# Foldable mini toy quadcopter

## Who it is for
- People of 14 and over who fly for fun in living rooms and halls, and want a quadcopter that goes in a coat pocket.
- Sold with our 2.4 GHz handset. It carries no camera and no payload.

## Size and mass
- Folded, with anything that pulls off by hand removed: no more than 95 x 80 x 35 mm.
- Ready to fly: no more than 40 g.

## Flight
- Lift of at least 1.5 times its own weight.
- Hovers for six minutes (0.1 h) on one 3.7 V lithium cell, at 6.7 W.
- Holds its height by itself when the stick is let go.
- Radio reach 30 m.

## Handling
- Folds and unfolds by hand, without tools, with a push of no more than 3 N at the rotor.
- Stays open in flight and does not swing loose in the pocket.
- Takes a finger's push of 15 N on a rotor mount at either end of the fold.
- The cell is changed without tools. It charges outside the toy, on our existing USB lead with its two-pole BT2.0 connector.

## Bumps and safety
- Flown into a flat wall, it must not touch the wall with its blades.
- If a rotor is blocked, all power to the rotors stops within one second.
- A switch on the body stops everything without the handset.

## Look
- Seen from above it is a bird: pale head, dark body, two lit eyes, so that the pilot can tell front from back.
- The colours must not rub off.

## Volume and surroundings
- 100,000 a year.
- Dry rooms and calm air.

The designer's answer:

## What the brief comes down to

Three demands pull against each other: large rotors for six minutes of hover, a folded width of 80 mm, and a hinge that takes 15 N yet moves with less than 3 N. I plan for 30 g, so each rotor carries 7.5 g in hover. A lift of 1.5 times the weight asks for 11.3 g each.

A finger on a rotor mount 20 mm from its hinge gives 15 x 20 = 300 N mm against the stop. That is the worst load on arm and body.

## Getting the rotors into a pocket

| Layout | At the brief's limits | Verdict |
|---|---|---|
| Fixed frame, 43 mm rotors on a 76 mm square | 76 + 43 = 119 mm wide | too wide |
| Fixed frame, 39 mm rotors on a 40 mm square | 79 mm wide, but the shafts stand 20 mm from the centreline, so about a third of each disc blows down on a body 37 mm wide | loses too much lift |
| Rear arms folding backward | pods 93 mm from the nose; blades lengthwise make it 110 mm, and blades turned across foul each other, 43 mm long on shafts 39 mm apart | too long |
| All arms folding along the flanks | body 85 mm long, about 69 mm over the blades | chosen |

Rear arms swing 105° forward and front arms 110° back. The two shafts on a flank then lie 18.7 mm apart. Their blades lie side by side when turned parallel, about 15° off the centreline.

## Direct drive

Each 43 mm propeller sits straight on a 6 x 15 mm coreless motor. At 0.95 A the winding (1.5 ohm) leaves 3.7 - 1.4 = 2.3 V, or 31,000 rpm of the 50,000 free. I expect 12.5 g of lift there, to be tested.

| Axis | Needs | Has |
|---|---|---|
| Rotor | 0.4 mN m in hover | 1.6 mN m peak |
| Fold, in flight | about 0.7 N mm of motor reaction | click of about 30 N mm |
| Fold, at its stop | 300 N mm | solid stops in both shells |

The motor's own sintered bushes carry the rotor.

## A hinge that clicks and does not clamp

A screw squeezing the arm would give friction, but the hold would change with every turn of the screw. Instead a hollow 5 mm post in the lower shell carries the arm's 5.2 mm eye. A boss of the upper shell reaches down inside the post to the shoulder's floor, and the screw clamps boss to floor. The eye keeps 0.1 mm of play above and below.

For the click, balls and springs would add eight loose pieces. A leaf moulded into the lower shell does it alone. Its tooth presses on a cam round the eye: bent 0.3 mm at each stop, three times the eye's radial play, and 0.6 mm in between, so the arm doesn't hang loose while the leaf is fresh. I estimate 30 N mm, or 30/20 = 1.5 N at the rotor.

The arm stops against the cut edge of the shoulder wall, about 4.6 mm from the hinge when open and 7 to 8 mm when folded. At the open stop 300/4.6 = 65 N bears on 2 x 1.1 x 2.1 = 4.6 mm², or 14 MPa. If one shell takes it all, it is 28 MPa; ABS yields at about 42.

## Hollow arms

Each arm is two halves, 6.8 mm wide and 4.8 mm high together, with 1.1 mm walls. The motor leads run inside and pass the hinge in a groove round the eye's hub. At the stop the bending moment is 15 x 15.4 = 231 N mm, about 8 MPa in the beam. The upper half grips the motor. The lower half carries the cam, a ledge for the can and the landing foot.

## Guards that have to come off

A guard left on its arm keeps the arms of that flank from folding right in. So it snaps over the foot from below and pulls off downward. A full ring would need about 126 mm more rod per rotor, 0.8 g for the four. The brief asks about walls, so I use an outer bow; it falls short once a bump folds an arm, as the last section shows. A flat wall meets the bows about 8 mm or more before the blade tips.

## A cell changed by hand

The bay is 21 x 40 x 7 mm, for a 220 mAh cell 6 mm thick and a foam pad. The plug lies in front of the cell. Its socket hangs on a flying lead, so both come out to be parted with the fingers. The door slides 1.4 mm and latches.

Full power takes 4 x 0.95 = 3.8 A. With one rotor blocked it is 2.5 + 3 x 0.95 = 5.3 A, and the cell gives 220 mAh x 25C = 5.5 A steadily. A blocked motor on a full cell takes 4.2/1.5 = 2.8 A; its plug bears 3 A. At full power the cell then gives at least 2.8 + 3 x 0.95 = 5.65 A, over its steady limit but within its burst of 220 mAh x 50C = 11 A, so the controller has to cut the rotors quickly.

The board lies over the bay. A shunt in the common return shows a blocked rotor, and a barometer under foam holds the height. The slide switch takes the supply from the controller, and resistors then hold the motor transistors off.

## Head and eyes

Paint or print on a dark shell would rub. A white hood, moulded separately and staked on, keeps its colour. A window in the canopy under it lets the lights glow through, and two slots form the eyes.

## Pieces and processes

At 100,000 sets a year moulds suit all the plastic pieces, so hooks, catches and springs are formed in rather than added.

| Piece | Material | Process | What it asks of the shape |
|---|---|---|---|
| Lower shell | ABS | injection moulding | windows under the four leaves |
| Canopy | ABS | injection moulding | everything drawn upward or downward |
| Hood | ABS | injection moulding, heat staking | longer pegs before staking |
| Battery door | ABS | injection moulding | openings under its rear hooks |
| Arm, arm cover | ABS | injection moulding | joint along the beam, open channels |
| Guard | PP | injection moulding | stepped parting; a collar that gives |
| Propellers, two hands | PP | injection moulding | two moulds |
| Flight board | FR4 | etched, placed, reflowed | surface parts on top only |
| Cell pad, sensor foam | foam | die cutting | flat, self-adhesive |

Bought: motors, cell, connectors, switch, aerial and twelve 1.4 x 4 tapping screws.

## Putting it together

1. Solder and test the board, stick on the foams, and screw it to the lower shell.
2. Press each motor into its arm, lay in the leads and screw on the cover.
3. Lower the arms over their posts and press in the motor plugs, with a slack loop at each plug.
4. Lower the canopy with its hood and drive six screws from below.
5. Add cell, door, guards and propellers.

Six screws from below open the body for service. Propellers and guards come off by hand.

## Against the brief

| Target | Verdict |
|---|---|
| Folded 95 x 80 x 35 mm | met: about 85 x 69 x 29, guards off and blades turned parallel |
| 40 g | met by estimate, about 30 g; to be weighed |
| Lift 1.5 times weight | to be tested; 50/30 = 1.7, and 1.5 if it comes out at 33 g |
| Six minutes at 6.7 W | to be tested; 1.8 A x 3.7 V = 6.7 W, and 220 mAh would last 7.3 min if drained fully |
| Holds height; 30 m reach | to be tested |
| Fold with 3 N | to be tested; about 1.5 N expected |
| Stays open; not loose in the pocket | met in steady flight by estimate; click to be tested |
| 15 N at the stops | met by calculation: 28 MPa at worst in the stop |
| Tool-free cell, BT2.0 | met |
| Blades clear of a flat wall | not met; 8 mm clear with the arms open, but a hard bump on nose or tail can fold them |
| Rotors cut within 1 s | to be tested with the controller's software |
| Switch on the body | met |
| Bird, lit eyes, fast colours | shape and colours met, white and black plastic right through; how well the eyes show from above is to be tested |

Weak spots:

- The click depends on dry ABS friction, and wear will change it. The leaf also stays bent at both stops, so creep will weaken it. This stays open: before release its stress at 0.6 mm has to be worked out and its hold measured after long storage and many folds, and the leaf redrawn if the stress is too high or the hold too weak.
- The guards are loose pieces in the pocket, which the brief's folded size allows.

## Blades that fingers and walls still reach

- A hard nose-on bump can click the front arms back, and a tail-on one the rear arms forward. That spares the hinges but ends the flight, and far enough round the blades can reach the wall.
- The guards cover only the outer side and lie about 3 mm below the blades. Fingers, hair and thin chair legs can still reach a rotor.

A leaflet in the box, still to be written, must tell people to keep fingers and hair away from the rotors, which stay open above and below, even inside a hoop.

Before release each bow must become a hoop at blade height, open only toward the body so that it still pulls off downward past the arm. The model still has the outer bows below the blades, not these hoops. On the guard's two struts each end of a hoop of 28 mm radius would stand about 50 mm free, and in 1.5 mm PP rod a push of 0.1 N would bend it some 7 mm, into the blades. Where it needs further struts has to be worked out first. Whether the hoop holds the blades off a wall however far the arm has folded has to be tested, along with its mass and the lift it costs, since lift is down to 1.5 times the weight at 33 g.

design.py (build123d, millimetres) builds the pieces and their assembly, and ends with product, the parts list, where each made piece names the folder of its shop programs. Its other words: bodies: what moves as one, the first standing still; joins: how the copies of a body hold; joints: a tree, each at 0 in the pose drawn; holds_by: the pair that keeps a setting, or hand, or load; loose: taken away before the rest moves; flexible: thin and springy; stops: copies that meet at the end of a range; followers: pushed along until they touch; cables: drawn only; order: each copy with the way it comes from, and how far; show: about six seconds of the product at work; set: formed after fitting; bends: pressed aside as the other moves; limbs: a latch, tab or flap that bends as part of its piece; yearly: how many are made in a year; spec: the ratings, loads, sizes and flows of such a product; drives: what moves each axis; balances: it walks, flies, swims or balances. Part 1 of 2:

FILE: design.py
"""Folding mini toy quadcopter. The nose points to -y; the origin lies on the floor, midway between the motors."""
import math
from bisect import bisect
from functools import cache

from build123d import *


# ---- Layout
MOTOR_SQUARE = 76
ARM_LENGTH = 20  # hinge axis to rotor axis
REAR_SWEEP, FRONT_SWEEP = 22, 33  # open arms, from the cross axis
REAR_FOLD, FRONT_FOLD = 105, 110  # travel toward the flank
SEAM = 11.5  # joint face of both shells, and of each arm and its cover
WALL = 1
DRAFT, PIN_DRAFT = 2, 0.6
LEAD_IN = 0.3
# name, side (+x), end (+y), angle of the blades at rest
CORNERS = [("rear right", 1, 1, 17), ("rear left", -1, 1, 110), ("front left", -1, -1, 22), ("front right", 1, -1, 80)]

# ---- Screws: 1.4 x 4 pan head for plastics
SCREW_D, SCREW_L, HEAD_D, HEAD_H = 1.4, 4, 2.7, 1.16
PILOT_D, CLEAR_D, BOSS_D = 1.1, 1.6, 3.1

# ---- Hull: y, half width; crease x, crease z and spine z of the canopy; the same of the belly
HULL = (
    (-37.5, 6.8, 4.8, 13.5, 13.8, 4.4, 9.6, 9.4),
    (-35.5, 11.4, 6.9, 16.0, 16.6, 7.0, 7.0, 6.6),
    (-32.5, 14.9, 8.5, 17.9, 18.7, 9.0, 4.6, 4.1),
    (-28.0, 17.3, 9.9, 19.2, 20.2, 10.3, 2.4, 1.8),
    (-20.0, 18.3, 11.2, 20.2, 21.5, 11.0, 0.9, 0.3),
    (-9.0, 18.1, 11.3, 20.4, 22.0, 11.1, 0.5, 0.0),
    (4.0, 17.4, 9.6, 20.3, 22.0, 11.0, 0.5, 0.0),
    (15.0, 16.4, 7.5, 19.7, 21.4, 10.4, 0.9, 0.3),
    (23.0, 15.1, 5.9, 19.0, 20.5, 9.3, 2.0, 1.4),
    (28.5, 13.5, 4.7, 18.3, 19.6, 7.9, 3.6, 3.0),
    (34.0, 10.7, 3.4, 17.3, 18.3, 5.9, 5.6, 5.1),
    (40.0, 6.4, 2.0, 15.7, 16.3, 3.4, 8.0, 7.7),
    (44.5, 2.7, 0.9, 13.9, 14.2, 1.3, 9.9, 9.7),
    (46.0, 1.1, 0.4, 12.8, 13.0, 0.5, 10.6, 10.5),
)
NOSE_Y, TAIL_Y = HULL[0][0], HULL[-1][0]
BELLY_Z = 3.4  # flat of the belly
SHELL_SCREWS = [(0, -33), (0, 34)]
WELL_D = 4  # room for the driver at a shell screw

# ---- Hood and eyes
HOOD_TIP, HOOD_CORNER = (0, 19), (18.7, -18.6)
HOOD_BROW = [HOOD_CORNER, (15.9, -26), (12, -32.2), (7, -37.4), (5.4, -38.8)]
HOOD_SKIRT = [(-27, 15.8), (-37, 12.6)]  # lower edge, y and z
HOOD_GAP = 0.03
HOOD_PEGS = [(0, 11, 19.6), (-11.5, -19, 17.8), (11.5, -19, 17.8)]  # where their heads bear
PEG_D, PEG_PLAY, STAKE_D, STAKE_H = 1.6, 0.2, 2.8, 0.8  # heads formed hot
HOOD_WINDOW = [(0, -30), (9, -27), (8.8, -16), (12.6, -14), (3.4, 8)]  # one side; it lets the lights glow through the hood
EYE_SILL_Z = 13.9
EYE_BROW = [(14.1, -29.8), (12.2, -32.4), (7.5, -37.4)]
EYE_OUTSIDE = [(9, -39.5), (18.5, -34), (17.5, -31.6)]
EYE_SLOT, EYE_SLOT_W = [(14.7, -30.3), (13.2, -32.7), (11.3, -34.5)], 1.5  # outer edge of the slot in each sill

# ---- Shoulders and hinges
SHOULDER_HALF, SHOULDER_TIP, SHOULDER_ROOT = 6.1, 5.4, 12  # from the hinge axis
SHOULDER_FLARE, SHOULDER_R, SHOULDER_CHAMFER = 6, 3.8, 1.1
SHOULDER_H, SHOULDER_WALL = 4, 1.2  # each side of the seam; the floor carries the post, the roof a screw boss
POST_D, HINGE_PLAY, END_PLAY = 5, 0.2, 0.1  # a hollow post stands in each lower shoulder
PIN_D, PIN_PLAY = 2.8, 0.2  # the canopy's screw boss reaches down into it
THRUST_D = 6.4  # collars that the eye lies between
EYE_R, EYE_HUB_D, LEAD_GAP = 4.3, 7, 0.8  # the leads run in a groove round the hub

# ---- Detent: a leaf in the lower shell presses its tooth on a cam, the eye of the arm's cover
# Leaf and rib give together; each arm leaves its open stop at about 30 N mm.
CAM_HALF, CAM_FLANK, CREST_R = 51.5, 25, 0.4  # degrees from the cam's middle to the tooth at a stop; slope of both flanks
NOTCH_R, NOTCH_W = 3.65, 1.2  # floor of the notch beside each flank
CLICK, PRELOAD, TOOTH_R = 0.6, 0.3, 0.5  # the leaf is drawn unsprung: the crest bends it by CLICK, each flank at its stop by PRELOAD
LEAF_L, LEAF_ROOT_T, LEAF_TIP_T, LEAF_GAP, LEAF_FLARE = 7.8, 2, 1.1, 0.1, 0.4
LEAF_LEAN = 12  # from the cam's tangent, so that the tooth lifts straight off it and wedges neither way
LEAF_BOTTOM, LEAF_TIP_H, LEAF_ROOT_H = 9.1, 2.3, 4.8  # the leads cross its low tip
ANCHOR = [((-8.1, 4.3), 2.2), ((-8.2, 6.3), 1.5)]  # rib from the leaf's root to the shoulder's corner: end and width of its tall and its low part

# ---- Arms, pods and feet
ARM_W, ARM_H, ARM_WALL = 6.8, 2.4, 1.1  # height each side of the seam
ARM_TOP, ARM_BOTTOM = SEAM + ARM_H, SEAM - ARM_H
ARM_SCREW_X, ARM_MARK_D = 9, 3.8
PIP_AT, PIP_D, PIP_H = (6.5, 2), 0.9, 0.2  # two pips on the beam, beside the shoulder
ARM_PAD_D, ARM_PAD_H = 4.6, 0.5  # the arm's boss enters the cover by as much as this pad stands out
POD_D, POD_HEAD_D, POD_TOP = 8.2, 8.8, 17.5  # the guard's collar sits on the neck between the pod's head and the foot's catches
GUSSET_W, GUSSET_OUT, GUSSET_H = 5, 5.4, 2.6  # between the pod and the beam
DUCT_W, DUCT_OUT, DUCT_Z = 2.2, 4.6, 5.4  # way for the leads beside the can
DUCT_COVER = (DUCT_OUT + WALL, DUCT_W + 2.2 * WALL)  # its outside keys the guard
CATCH, CATCH_H, CATCH_RAMP_H, CATCH_FROM, CATCH_ARC = 0.3, 0.5, 1.1, 65, 30  # the collar snaps over one on each side of the foot
FOOT = [(POD_D / 2, SEAM), (4.04, 6.5), (3.6, 3.8), (2.3, 2.0)]  # radius and z
TOE_D = 2.2

# ---- Coreless motor 6 x 15
MOTOR_D, MOTOR_L, MOTOR_NOSE_D = 6, 15, 2.2
SHAFT_D, SHAFT_OUT = 0.8, 4.5
MOTOR_FACE_Z = 22.5
MOTOR_GRIP, MOTOR_PLAY, CRUSH_R, CRUSH_RIBS = 0.1, 0.06, 0.2, 6  # the can is pressed between crush ribs in a bore with play
SHAFT_GRIP, SHAFT_PLAY = 0.1, 0.06  # the shaft likewise, between three flats
LEAD_D = 0.6

# ---- Propellers: radius, leading edge, trailing edge, thickness
BLADE = ((1, 1.6, 1.6, 1.1), (4, 2.2, 2.5, 1.0), (9, 3.0, 3.5, 0.85), (15, 3.6, 4.0, 0.8), (19, 3.5, 3.5, 0.8), (22, 3.1, 2.5, 0.8))
PROP_D, PROP_PITCH, BLADE_STEEPEST = 43, 17, 30
BLADE_SECTION = [(0, 0.4), (0.1, 0.85), (0.3, 1), (0.5, 1), (0.7, 1), (0.9, 0.9), (1, 0.5)]  # along the chord, and how full it is there
BLADE_CAMBER, TIP_R = 0.05, 1.2
BLADE_Z = 25.8
HUB_D, HUB_TOP_D, HUB_BELOW, HUB_ABOVE, HUB_BAND = 4.4, 3.8, 2.4, 3.2, 1.4
DIMPLE_D, DIMPLE_H = 1.1, 1

# ---- Guards: the bow from its middle to one tip, from the rotor axis
BOW = [(30.5, 0), (29.6, 5.4), (27.1, 10.8), (23.4, 15.9), (20.6, 20.4), (18.8, 25)]
BOW_D, BOW_Z = 1.5, 20.8
STRUT_AT, STRUT_W, STRUT_H, STRUT_KNEE, STRUT_SLOPE = BOW[3], 1.8, 1.3, 20, 8
COLLAR_D, COLLAR_GRIP = 10, 0.1  # the collar is drawn unsprung, smaller than the neck
COLLAR_RAMP, COLLAR_RAMP_H = 0.4, 0.6  # it pulls off over this ramp with about 13 N
LEG_X, LEG_L, STIRRUP_T, STIRRUP_H, STIRRUP_PLAY = 2.9, 1.9, 1.1, 2.2, 0.1  # a stirrup closes the collar under the beam
STRUT_Z = SEAM + ARM_H / 2

# ---- Cell, bay and door
CELL_T, CELL_W, CELL_L, CELL_Y = 6, 20, 26.5, 3.8
CELL_CAP, CELL_LEAD_D = 4.5, 1
BAY_HALF, BAY_FRONT, BAY_REAR, BAY_OPEN_H, BAY_WALL_L = 10.5, -22.6, 17.5, 1.4, 9
RIB_YS, CELL_STOP = [CELL_Y - CELL_L / 2 - 0.9, 8], 2.5  # ribs from the bay to the flanks; the front pair reaches into the bay
DOOR_LAP, DOOR_REAR, DOOR_PLAY, SKID_H = 0.9, 24.2, 0.15, 1.2
TAB_W, TAB_REACH = 3, 1.3
FRONT_TAB, REAR_TAB = (BAY_HALF - DOOR_PLAY - TAB_W / 2, BAY_FRONT + DOOR_PLAY), (6.5, 21)  # the front pair runs between the bay's sides
DOOR_SLIDE = TAB_REACH + 0.1
LATCH_W, LATCH_ROOT, LATCH_TIP, LATCH_SLIT = 5, 15, 31, 1  # a finger nail lifts its tip
BARB_Y, BARB_W, BARB_L, BARB_H = 26.5, 3, 1.8, 0.7
VENT_YS, VENT_L, VENT_W = range(-17, 12, 4), 15, 2.2
PAD_SIZE, PAD_ROOM, FOAM_R = (15, 16, 1.5), 1, 1  # the pad is drawn unsqueezed

# ---- Flight board
BOARD_T, BOARD_Z = 0.8, BELLY_Z + CELL_T + PAD_ROOM
BOARD_TOP = BOARD_Z + BOARD_T
BOARD_HALF, BOARD_END, BOARD_R = 11.4, 24, 1
TONGUE_W, TONGUE_Y = 8, -29.7
BOARD_SCREWS = [(0, -25.3), (0, 21.2)]
BOARD_PEGS, BOARD_PEG_D = [(BOARD_HALF, 12), (-BOARD_HALF, -6.5)], 1.8
SOCKET_X, SOCKET_Y = 7, 21  # the four motor sockets
SOCKET_SIZE, SOCKET_BACK, SOCKET_PITCH = (4.2, 4.5, 1.6), 2, 1.2  # Molex Pico-EZmate 78171-0002
PLUG_SIZE, PLUG_KEY = (3, 3.9, 1.3), (3.6, 1)  # Molex Pico-EZmate 78172-0002
FORK_Y, FORK_W, FORK_H = 26.3, 3.4, 1.4  # a slotted rib pinches each pair of leads in front of its plug
INLET_AT, INLET_PITCH, INLET_HOLE = (-8.5, -13.4), 2, 1  # the flying lead is soldered through these two holes
CELL_SOCKET_AT, CELL_SOCKET_SIZE = (-0.5, -19.2), (6.2, 7, 3.6)  # BT2.0 socket on the flying lead; its mouth, as it is stowed in front of the cell
CELL_PLUG_SIZE, CELL_PLUG_OUT = (5, 4, 2.4), 4.5  # BT2.0 plug: its nose, and the grip that stands out
PLUG_GRIP = 0.05
SENSOR_AT, SENSOR_FOAM, SENSOR_WINDOW = (-6.9, 0.5), (9, 9.5, 3), (3, 3.5)  # the foam stands round the barometer, clear of its port
SENSOR_CUP_D, SENSOR_SQUEEZE = 6.4, 0.8  # a cup under the canopy shuts the foam's window; the foam is drawn unsqueezed
AERIAL_AT, AERIAL_D, AERIAL_HOLE, AERIAL_Z, AERIAL_RUN = (6.8, -6.6), 0.6, 0.8, 17, 24

# ---- Slide switch SPDT 8.5 x 3.7, right angle
SWITCH_L, SWITCH_W, SWITCH_H, SWITCH_PITCH, SWITCH_HOLE = 8.5, 3.7, 3.5, 2.5, 0.9
LEVER_OUT, LEVER_X, LEVER_Y, SWITCH_TRAVEL = 4, 2, 1.5, 2
SWITCH_AT = (13.35, -1)
SWITCH_TAB_X, SWITCH_TAB_L = 15.2, 10

BOTTOM = (Align.CENTER, Align.CENTER, Align.MIN)
TOP = (Align.CENTER, Align.CENTER, Align.MAX)


def polar(radius, angle):
    return radius * math.cos(math.radians(angle)), radius * math.sin(math.radians(angle))


def heading(side, end):
    """Direction of an open arm."""
    sweep = REAR_SWEEP if end > 0 else -FRONT_SWEEP
    return sweep if side > 0 else 180 - sweep


def fold(side, end):
    """Turn of an arm from open to folded."""
    return -side * end * (REAR_FOLD if end > 0 else FRONT_FOLD)


def rotor_place(side, end):
    return Location((side * MOTOR_SQUARE / 2, end * MOTOR_SQUARE / 2, 0), heading(side, end))


def hinge_place(side, end):
    return rotor_place(side, end) * Location((-ARM_LENGTH, 0, 0))


def socket_place(side, end):
    """A motor socket, whose leads leave along its own +y."""
    return Location((side * SOCKET_X, end * SOCKET_Y, BOARD_TOP), 0 if end > 0 else 180)


QUARTERS = [(side, end) for _, side, end, _ in CORNERS]
HINGES = [hinge_place(*q) for q in QUARTERS]
ROTORS = [rotor_place(*q) for q in QUARTERS]
SOCKETS = [socket_place(*q) for q in QUARTERS]
INLET = Location((*INLET_AT, BOARD_Z), 90)
CELL_SOCKET = Location((*CELL_SOCKET_AT, BELLY_Z), 90)
SWITCH = Location((*SWITCH_AT, BOARD_TOP), 90)


@cache
def curve(rows, column):
    """A cubic spline through one column of a table, as a function of the first."""
    xs, vs = [r[0] for r in rows], [r[column] for r in rows]
    steps = [b - a for a, b in zip(xs, xs[1:])]
    rates = [(b - a) / step for a, b, step in zip(vs, vs[1:], steps)]
    slopes = [*rates, rates[-1]]
    for _ in range(20):
        slopes[0], slopes[-1] = 2 * rates[0] - slopes[1], 2 * rates[-1] - slopes[-2]
        for k in range(1, len(steps)):
            before, after = steps[k - 1], steps[k]
            slopes[k] = (after * (3 * rates[k - 1] - slopes[k - 1]) + before * (3 * rates[k] - slopes[k + 1])) / (2 * (before + after))

    def value(x):
        x = min(max(x, xs[0]), xs[-1])
        k = min(bisect(xs, x), len(xs) - 1) - 1
        step = steps[k]
        t = (x - xs[k]) / step
        return (1 - t) ** 2 * ((1 + 2 * t) * vs[k] + t * step * slopes[k]) + t * t * ((3 - 2 * t) * vs[k + 1] + (t - 1) * step * slopes[k + 1])

    return value


def inside(line, y, inset, way=1):
    """The curve that runs parallel to a hull line, so far inside it."""
    reach = (way * line(y + inset * math.sin(t)) - inset * math.cos(t) for t in (math.radians(a) for a in range(-90, 91, 2)))
    return way * (min(reach) if inset > 0 else max(reach))


def hull_section(y, way, inset):
    """Across the canopy (way 1) or the belly (way -1): two facets at the spine and two round flanks, which run on past the seam."""
    first = 2 if way > 0 else 5
    half = inside(curve(HULL, 1), y, inset)
    crease_x = inside(curve(HULL, first), y, 0.45 * inset)
    crease_z = inside(curve(HULL, first + 1), y, 0.94 * inset, way)
    spine_z = inside(curve(HULL, first + 2), y, inset, way)
    rim_z = SEAM - way * (0.3 + 0.2 * max(inset, 0))
    rise, run = crease_z - rim_z, half - crease_x
    ridge = 0.45 * min(max((y + 15) / 30, 0), 1)  # the spine's edge fades toward the nose
    flank = [(half, rim_z), (half - 0.03 * abs(rise), rim_z + 0.52 * rise), (half - 0.3 * run, rim_z + 0.66 * rise), (crease_x, crease_z)]
    facet = [(crease_x, crease_z), (crease_x / 2, spine_z + ridge * (crease_z - spine_z)), (0, spine_z)]
    edges = [Edge.make_bezier(*((side * x, y, z) for x, z in points[::side])) for side, points in ((1, flank), (1, facet), (-1, facet), (-1, flank))]
    return Wire([*edges, Edge.make_line((-half, y, rim_z), (half, y, rim_z))])


@cache
def hull(way, inset=0.0):
    start, end, count = NOSE_Y + (1.2 if inset > 0 else 1) * inset, TAIL_Y - (2.3 if inset > 0 else 1) * inset, 26
    spread = [0.25 * k / count + 0.375 * (1 - math.cos(math.pi * k / count)) for k in range(count + 1)]
    return Solid.make_loft([hull_section(start + (end - start) * s, way, inset) for s in spread])


def shoulder_plan(z, inset):
    flare = math.tan(math.radians(SHOULDER_FLARE))
    half, tip = SHOULDER_HALF - inset * math.hypot(1, flare), SHOULDER_TIP - inset
    edge = [(-SHOULDER_ROOT, half + SHOULDER_ROOT * flare), (tip, half - tip * flare)]
    with BuildSketch(Plane.XY.offset(z)) as plan:
        Polygon(*((x, -y) for x, y in edge), *edge[::-1], align=None)
        fillet(plan.vertices().group_by(Axis.X)[-1], SHOULDER_R - inset)
    return plan.sketch


@cache
def shoulder(way, inset=0.0):
    """The upper (way 1) or lower half of a shoulder, about its hinge axis: a drafted wall with a bevelled edge."""
    height, bevel = SHOULDER_H - inset * SHOULDER_WALL / WALL, SHOULDER_CHAMFER - 0.55 * inset
    lean = (height - bevel) * math.tan(math.radians(DRAFT))
    with BuildPart() as lug:
        loft([shoulder_plan(SEAM + way * z, inset + step) for z, step in ((0, 0), (height - bevel, lean), (height, lean + bevel))], ruled=True)
    return lug.part


@cache
def skin(way, inset=0.0):
    """Half of the body with its four shoulders, solid, or the room so far inside it."""
    with BuildPart() as body:
        add(hull(way, inset))
        split(bisect_by=Plane.XY.offset(SEAM), keep=Keep.TOP if way > 0 else Keep.BOTTOM)
        if way < 0:
            split(bisect_by=Plane.XY.offset(BELLY_Z + inset))
        with Locations(*HINGES):
            add(shoulder(way, inset))
    return body.part


@cache
def arm_sweeps():
    """The slots that the arms swing in; their ends are the stops."""
    half, reach = ARM_W / 2, 9
    with BuildPart() as slots:
        for quarter, hinge in zip(QUARTERS, HINGES):
            turn = fold(*quarter)
            way = math.copysign(1, turn)
            folded = [Vector(x, way * half).rotate(Axis.Z, turn) for x in (reach, 0)]
            corners = [(0, -way * half), (reach, -way * half), (reach, way * reach), *folded]
            with BuildSketch(Plane(hinge).offset(SEAM)):
                Polygon(*corners[:: int(way)], align=None)
            extrude(amount=ARM_H + 1.5 * END_PLAY, both=True)
    return slots.part


@cache
def eye_scoops():
    with BuildPart() as scoops:
        with BuildSketch(Plane.XY.offset(EYE_SILL_Z)):
            with BuildLine():
                ThreePointArc(*EYE_BROW)
                Polyline(EYE_BROW[-1], *EYE_OUTSIDE, EYE_BROW[0])
            make_face()
        extrude(amount=8, dir=(0, 0, 1))
        mirror(about=Plane.YZ)
    return scoops.part


@cache
def eye_slots():
    with BuildPart() as slots:
        with BuildSketch(Plane.XY.offset(SEAM)):
            with BuildLine():
                ThreePointArc(*EYE_SLOT)
                Polyline(EYE_SLOT[-1], *(Vector(end) + polar(EYE_SLOT_W, 140) for end in EYE_SLOT[::-2]), EYE_SLOT[0])
            make_face()
        extrude(amount=EYE_SILL_Z - SEAM, dir=(0, 0, 1))
        mirror(about=Plane.YZ)
    return slots.part


@cache
def lever_notch():
    with BuildPart() as notch:
        with BuildSketch(Plane.XY.offset(SEAM)):
            with Locations((SWITCH_TAB_X + 2.5, SWITCH_AT[1])):
                Rectangle(4, LEVER_X + SWITCH_TRAVEL + 1)
        extrude(amount=BOARD_TOP + SWITCH_W / 2 + LEVER_Y / 2 + 0.5 - SEAM, taper=DRAFT)
    return notch.part


def pilot(depth):
    """A cored hole for a tapping screw, from z = 0 upward, with its draft."""
    mouth = PILOT_D / 2 + 0.02
    return Solid.make_cone(mouth, drafted(mouth, depth), depth)


def drafted(radius, height):
    """What is left of a radius after so much height of draft."""
    return radius - height * math.tan(math.radians(PIN_DRAFT))


@cache
def make_canopy():
    pin_end = SEAM - SHOULDER_H + SHOULDER_WALL
    pin_l = ARM_TOP + END_PLAY - pin_end - LEAD_IN
    with BuildPart() as fittings:  # all that hangs under the roof
        with BuildSketch(Plane.XY.offset(SEAM)):
            with Locations(*SHELL_SCREWS):
                Circle(BOSS_D / 2)
        extrude(amount=12, taper=-PIN_DRAFT)
        with Locations(*HOOD_PEGS):
            Cone((PEG_D + PEG_PLAY) / 2 + WALL, (PEG_D + PEG_PLAY) / 2 + WALL + 0.15, 5, align=BOTTOM)
        with Locations((*SENSOR_AT, BOARD_TOP + SENSOR_FOAM[2] - SENSOR_SQUEEZE)):
            outer, inner = SENSOR_CUP_D / 2, SENSOR_CUP_D / 2 - 0.9 * WALL
            Cone(outer, drafted(outer, -10), 10, align=BOTTOM)
            Cone(inner, drafted(inner, 10), 10, align=BOTTOM, mode=Mode.SUBTRACT)
        add(skin(1, WALL / 2), mode=Mode.INTERSECT)
    with BuildPart() as canopy:
        add(skin(1))
        add(skin(1, WALL), mode=Mode.SUBTRACT)
        add(arm_sweeps(), mode=Mode.SUBTRACT)
        add(eye_scoops(), mode=Mode.SUBTRACT)
        add(eye_slots(), mode=Mode.SUBTRACT)
        add(lever_notch(), mode=Mode.SUBTRACT)
        add(fittings.part)
        with BuildSketch(Plane.XY.offset(AERIAL_Z)) as window:
            Polygon(*HOOD_WINDOW, *((-x, y) for x, y in HOOD_WINDOW[:0:-1]), align=None)
            fillet(window.vertices(), 1.5)
            with Locations(SENSOR_AT):
                Circle(SENSOR_CUP_D / 2 + WALL, mode=Mode.SUBTRACT)
        extrude(amount=7, mode=Mode.SUBTRACT)
        with Locations(*HINGES):  # screw bosses that enter the hinge posts
            with Locations((0, 0, ARM_TOP + END_PLAY)):
                Cone(THRUST_D / 2 - 0.1, THRUST_D / 2, 1, align=BOTTOM)
            with Locations((0, 0, pin_end)):
                Cone(PIN_D / 2 - LEAD_IN, PIN_D / 2, LEAD_IN, align=BOTTOM)
                with Locations((0, 0, LEAD_IN)):
                    Cone(PIN_D / 2, drafted(PIN_D / 2, -pin_l), pin_l, align=BOTTOM)
                add(pilot(2 * (SHOULDER_H - SHOULDER_WALL)), mode=Mode.SUBTRACT)
        with Locations(*((x, y, SEAM) for x, y in SHELL_SCREWS)):
            add(pilot(SCREW_L + 1.2), mode=Mode.SUBTRACT)
        with Locations(*HOOD_PEGS):
            Cylinder((PEG_D + PEG_PLAY) / 2, 8, align=BOTTOM, mode=Mode.SUBTRACT)
    return canopy.part


@cache
def below_hood():
    """All that lies under the hood's lower edge."""
    (_, high), (_, low) = HOOD_SKIRT
    with BuildPart() as below:
        with BuildSketch(Plane.YZ):
            Polygon((60, 0), (60, high), *HOOD_SKIRT, (-60, low), (-60, 0), align=None)
        extrude(amount=50, both=True)
    return below.part


@cache
def make_hood(staked=True):
    with BuildPart() as pegs:
        with Locations(*HOOD_PEGS):
            Cylinder(PEG_D / 2, 8, align=BOTTOM)
            if staked:
                Cone(STAKE_D / 2 - 0.3, STAKE_D / 2, STAKE_H, align=TOP)
            else:
                Cone(PEG_D / 2 - 0.1, PEG_D / 2, STAKE_H * ((STAKE_D - 0.3) / (PEG_D - 0.1)) ** 2, align=TOP)
        add(hull(1, -WALL / 2), mode=Mode.INTERSECT)
    with BuildPart() as hood:
        with BuildSketch(Plane.XY.offset(SEAM)) as kite:
            with BuildLine():
                Line(HOOD_TIP, HOOD_CORNER)
                Spline(*HOOD_BROW)
                Line(HOOD_BROW[-1], (0, HOOD_BROW[-1][1]))
                mirror(about=Plane.YZ)
            make_face()
            fillet(kite.vertices().sort_by(Axis.Y)[-1], 0.6)
            fillet(kite.vertices().group_by(Axis.Y)[1], 2)
        extrude(amount=15, dir=(0, 0, 1))
        add(below_hood(), mode=Mode.SUBTRACT)
        add(hull(1, -WALL), mode=Mode.INTERSECT)
        add(hull(1, -HOOD_GAP), mode=Mode.SUBTRACT)
        add(pegs.part)
    return hood.part


def turned(x, y, angle):
    return Vector(x, y).rotate(Axis.Z, angle)


LEAF_ANGLE = 180 + CAM_HALF - LEAF_LEAN  # the way that the leaf bends, for an arm that folds anticlockwise
LEAF_FACE = EYE_R + LEAF_GAP
LEAF_ROOT = (EYE_R - CLICK + TOOTH_R) * math.sin(math.radians(LEAF_LEAN)) - LEAF_L


def leaf_plan(travel, z, inset):
    """A leaf about its hinge axis. Its tooth is so wide that it meets one flank of the cam with the arm open, and the other with it folded."""
    tip_r, middle = EYE_R - CLICK, 180 + travel / 2
    flat = (tip_r + TOOTH_R) * math.sin(math.radians(travel / 2 - CAM_HALF))
    nose = [turned(tip_r, -flat - 0.6 * TOOTH_R, middle), turned(tip_r, flat + 1.3 * TOOTH_R, middle)]
    heel = turned((LEAF_FACE + LEAF_TIP_T) / math.cos(math.radians(middle - LEAF_ANGLE + 2)), flat + 0.2 * TOOTH_R, middle)
    face = [turned(LEAF_FACE - flare, LEAF_ROOT + along, LEAF_ANGLE) for flare, along in ((LEAF_FLARE, 0), (0, 3 * LEAF_FLARE), (0, LEAF_L - 1.4 * TOOTH_R))]
    with BuildSketch(Plane.XY.offset(z)) as plan:
        Polygon(turned(LEAF_FACE + LEAF_ROOT_T, LEAF_ROOT, LEAF_ANGLE), heel, *nose[::-1], *face[::-1], align=None)
        offset(amount=-inset - (z - LEAF_BOTTOM - LEAF_TIP_H / 2) * math.tan(math.radians(PIN_DRAFT)), kind=Kind.INTERSECTION)
        corners = plan.vertices().sort_by_distance(heel)
        fillet(corners[1:] if inset else corners[1:4], TOOTH_R)
        fillet(plan.vertices().sort_by_distance(heel)[0], LEAF_TIP_T)
    return plan.sketch


def at_hinges(make):
    """Four copies of what is drawn for an arm that folds anticlockwise, mirrored where it folds the other way."""
    turns = [fold(*quarter) for quarter in QUARTERS]
    return [hinge * (make(turn) if turn > 0 else make(-turn).mirror(Plane.XZ)) for turn, hinge in zip(turns, HINGES)]


@cache
def leaf(travel):
    along = Plane(origin=(0, 0, LEAF_BOTTOM), x_dir=turned(0, 1, LEAF_ANGLE), z_dir=turned(1, 0, LEAF_ANGLE))
    with BuildPart() as spring:
        loft([leaf_plan(travel, LEAF_BOTTOM + height, 0) for height in (0, LEAF_ROOT_H)], ruled=True)
        with BuildSketch(along):  # it falls toward its tip, for an even stress
            Polygon((LEAF_ROOT + 1, LEAF_ROOT_H), (0, LEAF_TIP_H), (LEAF_L, LEAF_TIP_H), (LEAF_L, LEAF_ROOT_H), align=None)
        extrude(amount=2 * LEAF_FACE, mode=Mode.SUBTRACT)
        with Locations((0, 0, LEAF_BOTTOM + LEAF_TIP_H)):  # lead-in for the cam
            Cone(EYE_R - CLICK - 0.1, EYE_R - CLICK + PRELOAD + 0.1, PRELOAD + 0.2, align=TOP, mode=Mode.SUBTRACT)
    return spring.part


@cache
def leaf_window(travel):
    """The mould reaches the leaf's underside through the floor."""
    with BuildPart() as window:
        loft([leaf_plan(travel, z, -0.2) for z in (BELLY_Z, LEAF_BOTTOM)], ruled=True)
        with BuildSketch(Plane.XY.offset(SEAM - SHOULDER_H)):  # so that no fin of the flank is left beside it
            with Locations(Location(turned(LEAF_FACE, LEAF_ROOT, LEAF_ANGLE), LEAF_ANGLE)):
                RectangleRounded(3 * WALL, LEAF_L - 1.5, 0.3, align=(Align.CENTER, Align.MIN))
        extrude(amount=BELLY_Z - SEAM + SHOULDER_H, taper=-PIN_DRAFT)
    return window.part


@cache
def leaf_anchor(travel):
    start = turned(LEAF_FACE + LEAF_ROOT_T / 2, LEAF_ROOT - 0.4, LEAF_ANGLE)
    with BuildPart() as anchor:
        for (end, width), top in zip(ANCHOR, (LEAF_BOTTOM + LEAF_ROOT_H, SEAM - END_PLAY)):
            with BuildSketch(Plane.XY.offset(top)):
                SlotCenterPoint((start + end) / 2, end, width)
            extrude(amount=BELLY_Z - top, taper=-PIN_DRAFT)
            start = Vector(end)
    return anchor.part


@cache
def hinge_post():
    """From the shoulder's floor: a collar for the eye, and the post that locates the arm as it is put on."""
    collar, top, bore = SHOULDER_H - SHOULDER_WALL - ARM_H - END_PLAY, SHOULDER_H - SHOULDER_WALL + ARM_H, (PIN_D + PIN_PLAY) / 2
    inner, outer = drafted(bore, -top), drafted(POST_D / 2, top - collar)
    with BuildPart() as post:
        with BuildSketch(Plane.XZ):
            Polygon((bore, 0), (THRUST_D / 2, 0), (THRUST_D / 2 - 0.03, collar), (POST_D / 2, collar), (outer, top - 2 * LEAD_IN), (outer - LEAD_IN * 0.7, top),
                    (inner + LEAD_IN / 2, top), (inner, top - LEAD_IN), align=None)
        revolve(axis=Axis.Z)
    return post.part


@cache
def make_lower_shell():
    lug_z, floor_z, fork_z = SEAM - SHOULDER_H, BELLY_Z + WALL, BOARD_TOP + SOCKET_SIZE[2] - (PLUG_SIZE[2] + LEAD_D) / 2
    fingers = [(side * (curve(HULL, 1)(y) - WALL - 0.75), y) for side in (-1, 1) for y in RIB_YS]
    with BuildPart() as fittings:
        with BuildSketch(Plane.XY.offset(BOARD_Z)):  # the bay's walls carry the board
            with Locations(*((side * (BAY_HALF + 0.1 + WALL / 2), y + 1) for side in (-1, 1) for y in RIB_YS)):
                Rectangle(WALL, BAY_WALL_L)
            with Locations((0, BAY_REAR + 0.1 + WALL / 2)):
                Rectangle(2 * SOCKET_X - 5, WALL)
            with Locations(*BOARD_SCREWS):
                Circle(BOSS_D / 2)
        extrude(amount=BELLY_Z - BOARD_Z, taper=-PIN_DRAFT)
        with BuildSketch(Plane.XY.offset(BOARD_Z - 1)):
            for y, start in zip(RIB_YS, (BAY_HALF - CELL_STOP, BAY_HALF + 0.5)):
                with Locations((start, y)):
                    Rectangle(12, WALL, align=(Align.MIN, Align.CENTER))
            mirror(about=Plane.YZ)
        extrude(amount=BELLY_Z - BOARD_Z + 1, taper=-PIN_DRAFT)
        with BuildSketch(Plane.XY.offset(SEAM)):
            with Locations(*fingers):
                Rectangle(2.8, WALL)
        extrude(amount=-3, taper=-PIN_DRAFT)
        with BuildSketch(Plane.XY.offset(SEAM)):  # wells of the shell screws
            with Locations(*SHELL_SCREWS):
                Circle(WELL_D / 2 + WALL)
        extrude(amount=BELLY_Z - SEAM, taper=-PIN_DRAFT)
        add(at_hinges(leaf_anchor))
        with BuildSketch(Plane.XY.offset(fork_z + FORK_H)):
            with GridLocations(2 * SOCKET_X, 2 * FORK_Y, 2, 2):
                Rectangle(FORK_W, WALL)
        extrude(amount=BELLY_Z - fork_z - FORK_H, taper=-PIN_DRAFT)
        with Locations((0, 0, fork_z)):
            with GridLocations(2 * SOCKET_X, 2 * FORK_Y, 2, 2):
                Box(2 * LEAD_D - 0.1, 2 * WALL, FORK_H, align=BOTTOM, mode=Mode.SUBTRACT)
        standing = split(fittings.part, Plane.XY.offset(SEAM), Keep.TOP, mode=Mode.PRIVATE)
        add(skin(-1, WALL / 2), mode=Mode.INTERSECT)
        add(standing)
    with BuildPart() as shell:
        add(skin(-1))
        add(skin(-1, WALL), mode=Mode.SUBTRACT)
        add(arm_sweeps(), mode=Mode.SUBTRACT)
        add(fittings.part)
        add(at_hinges(leaf_window), mode=Mode.SUBTRACT)
        add(at_hinges(leaf))
        with BuildSketch(Plane.XY.offset(BOARD_TOP + 0.4)):
            with Locations(*((x + math.copysign(0.15, x), y) for x, y in BOARD_PEGS)):
                Circle(BOARD_PEG_D / 2)
        extrude(amount=floor_z - 0.4 - BOARD_TOP - 0.4, taper=-PIN_DRAFT)
        with BuildSketch(Plane.XY.offset(SEAM)):  # fingers on the ribs locate the canopy's rim
            with Locations(*fingers):
                Rectangle(1.2, WALL)
        extrude(amount=0.9, taper=DRAFT)
        with Locations((0, (BAY_FRONT + BAY_REAR) / 2, BELLY_Z)):
            Box(2 * BAY_HALF, BAY_REAR - BAY_FRONT, 2 * BAY_OPEN_H, mode=Mode.SUBTRACT)
        with Locations(*HINGES):
            with Locations((0, 0, lug_z + SHOULDER_WALL)):
                add(hinge_post())
            with Locations((0, 0, lug_z)):
                Cone(HEAD_D / 2 + 0.9, HEAD_D / 2 + 1.2, 0.7, align=TOP)
                Cylinder(HEAD_D / 2 + 0.2, 0.7, align=TOP, mode=Mode.SUBTRACT)
                Cylinder(CLEAR_D / 2, 3, mode=Mode.SUBTRACT)
        with BuildSketch(Plane.XY.offset(SEAM - WALL)):
            with Locations(*SHELL_SCREWS):
                Circle(WELL_D / 2)
        extrude(amount=-SEAM, taper=-PIN_DRAFT, mode=Mode.SUBTRACT)
        with Locations(*((x, y, SEAM) for x, y in SHELL_SCREWS)):
            Hole(CLEAR_D / 2, 2)
        with Locations(*(Location((x, y, BOARD_Z), (180, 0, 0)) for x, y in BOARD_SCREWS)):
            add(pilot(BOARD_Z - floor_z), mode=Mode.SUBTRACT)
        with BuildSketch(Plane.XY.offset(BELLY_Z)):  # windows for the door's rear tabs and its barb
            with Locations(*((side * REAR_TAB[0], REAR_TAB[1] + (WALL + DOOR_SLIDE) / 2) for side in (-1, 1))):
                Rectangle(TAB_W + 2 * DOOR_PLAY, WALL + DOOR_SLIDE + 2 * DOOR_PLAY)
            with Locations((0, BARB_Y - BARB_L / 2)):
                Rectangle(BARB_W + 2 * DOOR_PLAY, BARB_L + 2 * DOOR_PLAY)
        extrude(amount=WALL, mode=Mode.SUBTRACT)
    return shell.part


@cache
def make_battery_door():  # z = 0 lies against the belly; it slides forward until its barb drops in
    front, rear, half, hook_z = FRONT_TAB[1], REAR_TAB[1], BAY_HALF + DOOR_LAP, WALL + DOOR_PLAY
    with BuildPart() as door:
        with BuildSketch() as plan:
            with Locations((0, front)):
                Rectangle(2 * half, DOOR_REAR - front, align=(Align.CENTER, Align.MIN))
            fillet(plan.vertices().group_by(Axis.Y)[0], DOOR_LAP)
            fillet(plan.vertices().group_by(Axis.Y)[-1], 3)
            with Locations((0, LATCH_ROOT)):  # two slits free the latch
                RectangleRounded(LATCH_W, LATCH_TIP - LATCH_ROOT, 2, align=(Align.CENTER, Align.MIN))
            with Locations(*((side * (LATCH_W + LATCH_SLIT) / 2, DOOR_REAR) for side in (-1, 1))):
                SlotOverall(2 * (DOOR_REAR - LATCH_ROOT), LATCH_SLIT, rotation=90, mode=Mode.SUBTRACT)
            with Locations(*((0, y) for y in VENT_YS)):
                SlotOverall(VENT_L, VENT_W, mode=Mode.SUBTRACT)
        extrude(amount=-WALL)
        with BuildSketch(Plane.XY.offset(-WALL)):  # two skids stiffen it against the cell's pad
            with Locations(*((side * (half - WALL), (front + rear) / 2) for side in (-1, 1))):
                SlotOverall(rear - front - 2, 1.1 * WALL, rotation=90)
        extrude(amount=-SKID_H, taper=DRAFT)
        for x, y in (FRONT_TAB, REAR_TAB):  # four tabs hook over the floor
            with BuildSketch(Plane.YZ.offset(x)):
                with Locations((y, 0)):
                    Polygon((WALL, 0), (WALL, hook_z + WALL), (-TAB_REACH, hook_z + WALL), (-TAB_REACH, hook_z + 0.3), (0.5 - TAB_REACH, hook_z), (0, hook_z), (0, 0), align=None)
            tab = extrude(amount=TAB_W / 2, both=True)
            mirror(tab, about=Plane.YZ)
        with Locations(*((side * REAR_TAB[0], rear, 0) for side in (-1, 1))):  # the mould reaches the rear tabs through these
            Box(TAB_W, TAB_REACH + WALL / 2, WALL, align=(Align.CENTER, Align.MAX, Align.MAX), mode=Mode.SUBTRACT)
        with BuildSketch(Plane.YZ):
            with Locations((BARB_Y, 0)):
                Polygon((0, 0), (0, BARB_H), (-0.6, BARB_H), (-BARB_L, 0), align=None)
        extrude(amount=BARB_W / 2, both=True)
    return door.part


@cache
def arm_plan(inset=0.0):
    """The eye and the beam of an arm or its cover."""
    with BuildSketch() as plan:
        Circle(EYE_R - inset)
        Rectangle(ARM_LENGTH, ARM_W - 2 * inset, align=(Align.MIN, Align.CENTER))
    return plan.sketch.moved(Location((0, 0, SEAM)))


@cache
def cam_notches():
    """Two notches in the cover's eye leave a cam between them, the same on both sides, so that all four arms click alike."""
    slope = math.radians(CAM_FLANK)
    nose_r = EYE_R - CLICK + PRELOAD + TOOTH_R  # centre of the tooth's nose where it bears at a stop
    flank = lambda r: (nose_r - TOOTH_R / math.cos(slope) - r) / math.tan(slope)
    corners = [(EYE_R + 0.3, flank(EYE_R + 0.3)), (NOTCH_R, flank(NOTCH_R)), (NOTCH_R, NOTCH_W), (EYE_R + 0.3, NOTCH_W + 0.5)]
    with BuildSketch() as notches:
        Polygon(*(turned(*corner, 180 + CAM_HALF) for corner in corners[::-1]), align=None)
        mirror(about=Plane.XZ)
    return notches.sketch


@cache
def make_arm():  # the hinge axis is z, the motor stands on +x
    gusset_x, eye_r = ARM_LENGTH - GUSSET_OUT, (POST_D + HINGE_PLAY) / 2
    wall_end = math.sqrt((EYE_HUB_D / 2 + LEAD_GAP) ** 2 - (ARM_W / 2 - ARM_WALL) ** 2)
    with BuildPart() as arm:
        extrude(arm_plan(), ARM_H)
        chamfer(arm.edges().filter_by(Axis.X).group_by(Axis.Z)[-1], 0.3)
        with Locations((ARM_LENGTH, 0, SEAM)):
            Cylinder(POD_D / 2, ARM_H, align=BOTTOM)
        with Locations((ARM_LENGTH, 0, ARM_TOP)):
            Cone(POD_HEAD_D / 2, POD_HEAD_D / 2 - 0.15, POD_TOP - ARM_TOP, align=BOTTOM)
        fillet(arm.edges().group_by(Axis.Z)[-1], 0.4)
        with BuildSketch(Plane.XY.offset(ARM_TOP)) as gusset:
            with Locations((gusset_x, 0)):
                Rectangle(GUSSET_OUT, GUSSET_W, align=(Align.MIN, Align.CENTER))
            fillet(gusset.vertices().group_by(Axis.X)[0], 0.8)
        extrude(amount=GUSSET_H, taper=DRAFT)
        with Locations((ARM_SCREW_X, 0, ARM_TOP)):
            Cylinder(ARM_MARK_D / 2, 0.15, align=BOTTOM)
        with Locations(*((PIP_AT[0], side * PIP_AT[1], ARM_TOP) for side in (-1, 1))):
            Cone(PIP_D / 2, PIP_D / 2 - PIP_H, PIP_H, align=BOTTOM)
        with Locations((ARM_LENGTH, 0, SEAM)):
            bore_r, depth = (MOTOR_D + MOTOR_PLAY) / 2, POD_TOP - SEAM
            Cone(drafted(bore_r, -depth), bore_r, depth, align=BOTTOM, mode=Mode.SUBTRACT)
            with PolarLocations((MOTOR_D - MOTOR_GRIP) / 2 + CRUSH_R, CRUSH_RIBS):
                Cylinder(CRUSH_R, depth, align=BOTTOM)
            Cone(MOTOR_D / 2 + 0.2, MOTOR_D / 2 - 0.1, 0.5, align=BOTTOM, mode=Mode.SUBTRACT)
        extrude(arm_plan(ARM_WALL), ARM_H - ARM_WALL, mode=Mode.SUBTRACT)  # the leads' channel
        with BuildSketch(Plane.XY.offset(SEAM)):
            with Locations((gusset_x + WALL, 0)):
                Rectangle(GUSSET_OUT - WALL, GUSSET_W - 2 * WALL, align=(Align.MIN, Align.CENTER))
        extrude(amount=ARM_H + GUSSET_H - WALL, taper=1, mode=Mode.SUBTRACT)
        with Locations((wall_end, 0, SEAM)):  # the walls end before the eye
            Box(2 * EYE_R, 3 * EYE_R, ARM_H - ARM_WALL, align=(Align.MAX, Align.CENTER, Align.MIN), mode=Mode.SUBTRACT)
        with Locations((0, 0, SEAM)):  # the hub keeps the leads from the post, and a rib ties it to the screw's boss
            Cylinder(EYE_HUB_D / 2, ARM_H, align=BOTTOM)
            Box(ARM_SCREW_X, 0.9 * WALL, ARM_H, align=(Align.MIN, Align.CENTER, Align.MIN))
        with Locations((ARM_SCREW_X, 0, ARM_BOTTOM + ARM_WALL - ARM_PAD_H)):
            Cone(BOSS_D / 2 - 0.04, BOSS_D / 2, 2 * (ARM_H - ARM_WALL) + ARM_PAD_H, align=BOTTOM)
            add(pilot(SCREW_L - ARM_WALL + 0.5), mode=Mode.SUBTRACT)
        with Locations(Location((0, 0, SEAM), (180, 0, 0))):
            CounterSinkHole(eye_r, eye_r + LEAD_IN / 2, counter_sink_angle=60)
    return arm.part


@cache
def cover_room():
    """Inside the foot: the can stands on a ledge, and its leads turn under it and rise in a duct."""
    can_r, ledge_z = MOTOR_D / 2, MOTOR_FACE_Z - MOTOR_L
    foot_r, foot_z = FOOT[-1]
    with BuildPart() as room:
        with BuildSketch(Plane.XZ):
            with Locations((ARM_LENGTH, 0)):
                Polygon((0, SEAM), (0, foot_z), (0.9, foot_z + 0.2), (foot_r - 0.5, foot_z + 1), (can_r - 0.4, FOOT[2][1] + 0.4), (can_r - 0.35, ledge_z),
                        (can_r + 0.02, ledge_z), (can_r + 0.06, SEAM - 0.4), (can_r + 0.2, SEAM), align=None)
        revolve(axis=Axis((ARM_LENGTH, 0, 0), (0, 0, 1)))
        with BuildSketch(Plane.XY.offset(DUCT_Z)):
            with Locations((ARM_LENGTH - DUCT_OUT, 0)):
                Rectangle(DUCT_OUT, DUCT_W, align=(Align.MIN, Align.CENTER))
        extrude(amount=SEAM - DUCT_Z, taper=-1)
    return room.part


@cache
def make_arm_cover():  # placed as the arm
    foot_z, eye_r = FOOT[-1][1], (POST_D + HINGE_PLAY) / 2
    with BuildPart() as duct:
        with BuildSketch(Plane.XY.offset(ARM_BOTTOM)):
            RectangleRounded(*DUCT_COVER, 1, align=(Align.MAX, Align.CENTER))
        extrude(amount=DUCT_Z - WALL - ARM_BOTTOM, taper=1)
        chamfer(duct.edges().group_by(Axis.Z)[0], LEAD_IN)
    with BuildPart() as foot:
        with BuildSketch(Plane.XZ):
            with BuildLine():
                Line(FOOT[0], FOOT[1])
                Spline(*FOOT[1:], tangents=(Vector(FOOT[1]) - Vector(FOOT[0]), (-1, -0.8)))
                Polyline(FOOT[-1], (TOE_D / 2, foot_z - 0.7), (TOE_D / 2 - 0.1, 0.3), (TOE_D / 2 - 0.4, 0), (0, 0), (0, SEAM), FOOT[0])
            make_face()
        revolve(axis=Axis.Z)
        with BuildSketch(Plane.XZ.rotated((0, 0, CATCH_FROM))):
            with Locations(FOOT[0]):
                Polygon((CATCH, 0), (-0.1, 0), (-0.1, -CATCH_H - CATCH_RAMP_H), (CATCH, -CATCH_H), align=None)
        mirror(revolve(axis=Axis.Z, revolution_arc=CATCH_ARC), about=Plane.XZ)
    with BuildPart() as cover:
        extrude(arm_plan(), -ARM_H)
        chamfer(cover.edges().filter_by(Axis.X).group_by(Axis.Z)[0], 0.3)
        with Locations((ARM_LENGTH, 0)):
            add(foot.part)
            add(duct.part)
        with Locations((ARM_SCREW_X, 0, ARM_BOTTOM)):
            Cone(ARM_PAD_D / 2 - 0.3, ARM_PAD_D / 2, ARM_PAD_H, align=TOP)
        extrude(arm_plan(ARM_WALL), ARM_WALL - ARM_H, mode=Mode.SUBTRACT)
        with Locations((0, 0, ARM_BOTTOM)):
            Cylinder(EYE_R, ARM_H, align=BOTTOM)
        extrude(cam_notches(), SEAM, dir=(0, 0, 1), mode=Mode.SUBTRACT)
        fillet([edge for edge in cover.edges().filter_by(Axis.Z) if edge.center().X < 0 and math.hypot(edge.center().X, edge.center().Y) > EYE_R - 0.1 and abs(edge.center().Y) > 1], CREST_R)
        add(cover_room(), mode=Mode.SUBTRACT)
        with Locations(Location((0, 0, ARM_BOTTOM), (180, 0, 0))):
            CounterSinkHole(eye_r, eye_r + 0.7 * LEAD_IN, counter_sink_angle=60)
        with Locations((ARM_SCREW_X, 0, ARM_BOTTOM + ARM_WALL)):
            CounterBoreHole(CLEAR_D / 2, BOSS_D / 2 + 0.05, ARM_PAD_H)
    return cover.part


def bow_path():
    return Edge.make_spline([(x, y, BOW_Z) for x, y in [*((x, -y) for x, y in BOW[:0:-1]), *BOW]])


def strut_path():
    """A strut along +x: straight from the collar to its knee, then up to the bow."""
    root, slope = (POD_D + COLLAR_D) / 4, math.tan(math.radians(STRUT_SLOPE))
    knee = (STRUT_KNEE, 0, STRUT_Z + (STRUT_KNEE - root) * slope)
    return Wire([Edge.make_line((root, 0, STRUT_Z), knee), Edge.make_tangent_arc(knee, (1, 0, slope), (math.hypot(*STRUT_AT), 0, BOW_Z))])


STRUT_ANGLE = math.degrees(math.atan2(STRUT_AT[1], STRUT_AT[0]))


@cache
def beam_slot():
    """Room for the arm's beam between the legs of the guard's stirrup."""
    with BuildPart() as slot:
        with BuildSketch(Plane.XY.offset(ARM_BOTTOM - END_PLAY)):
            Rectangle(COLLAR_D, ARM_W + 2 * STIRRUP_PLAY, align=(Align.MAX, Align.CENTER))
        extrude(amount=2 * ARM_H + 1, taper=-PIN_DRAFT)
    return slot.part


@cache
def make_guard():  # the rotor axis is z; it is pushed up over the foot, and its stirrup over the duct
    bow, bore_r, collar_z = bow_path(), (POD_D - COLLAR_GRIP) / 2, SEAM + END_PLAY
    width, key = ARM_W + 2 * (STIRRUP_PLAY + STIRRUP_T), (DUCT_COVER[0] + STIRRUP_PLAY, DUCT_COVER[1] + 2 * STIRRUP_PLAY)
    inboard = (Align.MAX, Align.CENTER)
    with BuildPart() as stirrup:
        with BuildSketch(Plane.XY.offset(collar_z)) as plan:
            with Locations((-LEG_X, 0)):
                Rectangle(LEG_L, width, align=inboard)
                Rectangle(key[0] + STIRRUP_T - LEG_X, ARM_W, align=inboard)
            fillet(plan.vertices().group_by(Axis.X)[1], 0.5)
            fillet(plan.vertices().group_by(Axis.X)[0], 1.4)
            RectangleRounded(*key, 1, align=inboard, mode=Mode.SUBTRACT)
            Circle(POD_D / 2 + STIRRUP_PLAY, mode=Mode.SUBTRACT)
        extrude(amount=ARM_BOTTOM - END_PLAY - STIRRUP_H - collar_z, taper=PIN_DRAFT)
    with BuildPart() as strut:
        with BuildSketch(Plane(strut_path() @ 0, x_dir=(0, 1, 0), z_dir=strut_path() % 0)):
            Ellipse(STRUT_H / 2, STRUT_W / 2, rotation=90)
        sweep(path=strut_path())
    with BuildPart() as guard:
        with BuildSketch(Plane(bow @ 0, x_dir=(0, 0, 1), z_dir=bow % 0)):
            Circle(BOW_D / 2)
        sweep(path=bow)
        fillet(guard.faces().filter_by(GeomType.PLANE).edges(), 0.5)
        with PolarLocations(0, 2, -STRUT_ANGLE, 2 * STRUT_ANGLE, endpoint=True):
            add(strut.part)
        with BuildSketch(Plane.XY.offset(collar_z)):
            Circle(COLLAR_D / 2)
            RectangleRounded(LEG_X + LEG_L, width, 0.5, align=inboard)
            Circle(bore_r, mode=Mode.SUBTRACT)
        extrude(amount=ARM_H - 2 * END_PLAY)
        with Locations((0, 0, collar_z)):
            Cone(bore_r + COLLAR_RAMP, bore_r, COLLAR_RAMP_H, align=BOTTOM, mode=Mode.SUBTRACT)
        add(stirrup.part)
        add(beam_slot(), mode=Mode.SUBTRACT)
    return guard.part


BLADE_STATIONS = [BLADE[0][0] + (BLADE[-1][0] - BLADE[0][0]) * k / 9 for k in range(10)]


def camber_line(radius, hand):
    """From the trailing to the leading edge of a blade along +x; hand 1 turns anticlockwise from above."""
    lead, trail = curve(BLADE, 1)(radius), curve(BLADE, 2)(radius)
    steepest = math.tan(math.radians(BLADE_STEEPEST))
    slope = steepest * math.tanh(PROP_PITCH / (2 * math.pi * radius) / steepest)
    chord = lead + trail
    return [Vector(radius, hand * (s * chord - trail), (s * chord - trail) * slope + BLADE_CAMBER * chord * (4 * s * (1 - s) - 0.5)) for s, _ in BLADE_SECTION]


def blade_section(radius, hand):
    half, chordwise = curve(BLADE, 3)(radius) / 2, [s for s, _ in BLADE_SECTION]
    back, face = (Edge.make_spline([p + Vector(0, 0, way * half * full) for p, (_, full) in zip(camber_line(radius, hand), BLADE_SECTION)], parameters=chordwise) for way in (1, -1))
    return Face(Wire([back, Edge.make_line(back @ 1, face @ 1), face, Edge.make_line(face @ 0, back @ 0)]))

@cache
def propeller(hand):  # z = 0 is the blades' plane
    tip = PROP_D / 2
    lead, trail = curve(BLADE, 1)(tip), curve(BLADE, 2)(tip)
    with BuildPart() as blade:
        loft([blade_section(r, hand) for r in BLADE_STATIONS])
        with BuildSketch():  # the tip, with its two corners rounded
            with BuildLine():
                ends = [(tip - TIP_R - 0.3, hand * (lead + 0.4)), (tip - TIP_R - 0.6, -hand * (trail + 0.9))]
                Spline(ends[0], (tip - 0.3, hand * (lead - 0.8)), (tip, 0), (tip - 0.25, -hand * (trail - 0.5)), ends[1])
                Polyline(ends[1], (tip + 2, ends[1][1]), (tip + 2, ends[0][1]), ends[0])
            make_face()
        extrude(amount=3, both=True, mode=Mode.SUBTRACT)
    with BuildPart() as prop:
        with BuildSketch(Plane.YZ) as hub:
            Polygon((0, -HUB_BELOW), (HUB_TOP_D / 2, -HUB_BELOW), (HUB_D / 2, -HUB_BAND), (HUB_D / 2, HUB_BAND), (HUB_TOP_D / 2, HUB_ABOVE), (0, HUB_ABOVE), align=None)
            fillet(hub.vertices().group_by(Axis.Y)[-1].sort_by(Axis.X)[-1], 0.5)
        revolve(axis=Axis.Z)
        with PolarLocations(0, 2):
            add(blade.part)
        with Locations((0, 0, HUB_ABOVE)):
            Hole(DIMPLE_D / 2, DIMPLE_H)
        with BuildSketch(Plane.XY.offset(-HUB_BELOW)):  # the bore's floor stops the shaft
            Circle((SHAFT_D + SHAFT_PLAY) / 2)
            RegularPolygon((SHAFT_D - SHAFT_GRIP) / 2, 3, major_radius=False, mode=Mode.INTERSECT)
        extrude(amount=MOTOR_FACE_Z + SHAFT_OUT - BLADE_Z + HUB_BELOW, mode=Mode.SUBTRACT)
        with Locations((0, 0, -HUB_BELOW)):
            Cone(SHAFT_D / 2 + 0.2, SHAFT_D / 2 - 0.1, 0.45, align=BOTTOM, mode=Mode.SUBTRACT)
    return prop.part


def make_propeller_a():  # clockwise from above
    return propeller(-1)


def make_propeller_b():  # anticlockwise from above
    return propeller(1)


def row(place, pitch, count):
    """Centres of a part's pins on the board."""
    return [tuple((place * Pos((k - (count - 1) / 2) * pitch, 0)).position)[:2] for k in range(count)]


@cache
def board_outline():
    with BuildSketch() as outline:
        Rectangle(2 * BOARD_HALF, 2 * BOARD_END)
        Rectangle(TONGUE_W, -TONGUE_Y, align=(Align.CENTER, Align.MAX))
        with Locations((0, SWITCH_AT[1])):
            Rectangle(SWITCH_TAB_X, SWITCH_TAB_L, align=(Align.MIN, Align.CENTER))
        fillet(outline.vertices(), BOARD_R)
        with Locations(*BOARD_PEGS):
            Circle(BOARD_PEG_D / 2, mode=Mode.SUBTRACT)
    return outline.sketch


@cache
def make_flight_board():
    with BuildPart() as board:
        extrude(board_outline(), BOARD_T)
        with Locations(*BOARD_SCREWS):
            Hole(CLEAR_D / 2)
        with Locations(AERIAL_AT):
            Hole(AERIAL_HOLE / 2)
        with Locations(*row(INLET, INLET_PITCH, 2)):
            Hole(INLET_HOLE / 2)
        with Locations(*row(SWITCH, SWITCH_PITCH, 3)):
            Hole(SWITCH_HOLE / 2)
    return board.part


def foam(size, window=None):
    with BuildPart() as pad:
        with BuildSketch():
            RectangleRounded(size[0], size[1], FOAM_R)
            if window:
                RectangleRounded(*window, FOAM_R / 2, mode=Mode.SUBTRACT)
        extrude(amount=size[2])
    return pad.part


def make_cell_pad():
    return foam(PAD_SIZE)


def make_sensor_foam():  # open-celled: it keeps draughts and light off the barometer, which breathes through it
    return foam(SENSOR_FOAM, SENSOR_WINDOW)


# ---- Bought parts
def make_screw():
    with BuildPart() as screw:
        with BuildSketch(Plane.XZ):
            with BuildLine():
                Polyline((0.95, HEAD_H), (0, HEAD_H), (0, -SCREW_L), (0.15, -SCREW_L), (SCREW_D / 2, 0.8 * SCREW_D - SCREW_L), (SCREW_D / 2, 0), (HEAD_D / 2, 0), (HEAD_D / 2, 0.6))
                TangentArc((HEAD_D / 2, 0.6), (0.95, HEAD_H), tangent=(0, 1))
            make_face()
        revolve(axis=Axis.Z)
        for plane in (Plane.XZ, Plane.YZ):  # cross recess
            with BuildSketch(plane):
                Polygon((-0.8, HEAD_H), (-0.3, 0.3), (0.3, 0.3), (0.8, HEAD_H), align=None)
            extrude(amount=0.18, both=True, mode=Mode.SUBTRACT)
    return screw.part


def make_motor_can():  # z = 0 is its front face
    with BuildPart() as can:
        Cylinder(MOTOR_D / 2, MOTOR_L, align=TOP)
        fillet(can.edges().group_by(Axis.Z)[-1], 0.4)
        Cylinder(MOTOR_NOSE_D / 2, 0.5, align=BOTTOM)
        with Locations((0, 0, -MOTOR_L)):  # the brush cap lies inside the rim
            Cylinder(MOTOR_D / 2 - 0.5, 0.8, mode=Mode.SUBTRACT)
        with PolarLocations(MOTOR_D * 0.3, 3, 90):
            Hole(0.35, 0.6)
        with Locations((0, 0, 0.5)):
            Hole(SHAFT_D / 2 + 0.03, MOTOR_L - 1.5)
    return can.part


def make_motor_shaft():
    with BuildPart() as shaft:
        with Locations((0, 0, SHAFT_OUT)):
            Cylinder(SHAFT_D / 2, SHAFT_OUT + MOTOR_L - 3, align=TOP)
        chamfer(shaft.edges().group_by(Axis.Z)[-1], 0.1)
    return shaft.part


def make_cell():  # the leads leave at -y
    with BuildPart() as cell:
        with Locations((0, CELL_CAP / 2, 0)):
            Box(CELL_W, CELL_L - CELL_CAP, CELL_T, align=BOTTOM)
        fillet(cell.edges().filter_by(Axis.Y), 0.3 * CELL_T)
        fillet(cell.faces().sort_by(Axis.Y)[-1].edges(), 0.12 * CELL_T)
    return cell.part


def make_cell_protection():  # its board under tape
    with BuildPart() as board:
        with Locations((0, (CELL_CAP - CELL_L) / 2, CELL_T / 2)):
            Box(CELL_W - 1.5, CELL_CAP, 3.6)
        fillet(board.faces().sort_by(Axis.Y)[0].edges(), 0.5)
    return board.part


def make_motor_plug(grip=0.0):  # pressed down into its socket; two ears key it
    width, length, height = PLUG_SIZE
    with BuildPart() as housing:
        with Locations((0, SOCKET_SIZE[1] - SOCKET_BACK, SOCKET_SIZE[2])):
            Box(width - grip, length, height, align=(Align.CENTER, Align.MAX, Align.MAX))
            with Locations((0, -PLUG_KEY[1], 0)):
                Box(*PLUG_KEY, height, align=(Align.CENTER, Align.MAX, Align.MAX))
    return housing.part


def make_motor_socket():  # surface mounted
    plug = make_motor_plug(PLUG_GRIP)
    with BuildPart() as header:
        with Locations((0, -SOCKET_BACK, 0)):
            Box(*SOCKET_SIZE, align=(Align.CENTER, Align.MIN, Align.MIN))
        add(plug, mode=Mode.SUBTRACT)
    return header.part


def make_cell_plug(grip=0.0):  # y = 0 lies on the socket's mouth; a rib on the nose keys it
    width, length, height = CELL_PLUG_SIZE
    with BuildPart() as housing:
        Box(CELL_SOCKET_SIZE[0], CELL_PLUG_OUT, CELL_SOCKET_SIZE[2], align=(Align.CENTER, Align.MIN, Align.MIN))
        fillet(housing.edges().filter_by(Axis.Y), 0.5)
        with Locations((0, 0, CELL_SOCKET_SIZE[2] / 2)):
            Box(width - grip, length, height, align=(Align.CENTER, Align.MAX, Align.CENTER))
            Box(1, length, CELL_SOCKET_SIZE[2] / 2, align=(Align.CENTER, Align.MAX, Align.MIN))
    return housing.part


def make_cell_socket():  # its mouth opens toward +y
    plug = make_cell_plug(PLUG_GRIP)
    with BuildPart() as housing:
        Box(*CELL_SOCKET_SIZE, align=(Align.CENTER, Align.MAX, Align.MIN))
        fillet(housing.edges().filter_by(Axis.Y), 0.5)
        add(plug, mode=Mode.SUBTRACT)
    return housing.part


def make_switch_body():  # the lever points to -y
    with BuildPart() as body:
        with Locations(Location((0, 0, SWITCH_W / 2), (90, 0, 0))):
            Box(SWITCH_L - 0.4, SWITCH_W - 0.4, SWITCH_H)
            with Locations((0, 0, 0.4)):  # steel frame
                Box(SWITCH_L, SWITCH_W, SWITCH_H - 0.8)
            with Locations((0, 0, SWITCH_H / 2)):
                Box(LEVER_X + SWITCH_TRAVEL, LEVER_Y + 0.2, 2, mode=Mode.SUBTRACT)
        with Locations((0, 0, -1.2)):
            with GridLocations(SWITCH_PITCH, 0, 3, 1):
                Box(0.6, 0.4, 4)
    return body.part


def make_switch_lever():
    with BuildPart() as lever:
        with Locations(Location((-SWITCH_TRAVEL / 2, 0.95 - SWITCH_H / 2, SWITCH_W / 2), (90, 0, 0))):
            Box(LEVER_X, LEVER_Y, LEVER_OUT + 0.95, align=BOTTOM)
    return lever.part


def make_aerial():  # a quarter wave at 2.4 GHz
    rise = AERIAL_Z - BOARD_Z
    with BuildPart() as aerial:
        with BuildLine(Plane.YZ) as path:
            FilletPolyline((0, 0), (0, rise), (AERIAL_RUN, rise), radius=2)
        with BuildSketch():
            Circle(AERIAL_D / 2)
        sweep(path=path.line)
    return aerial.part
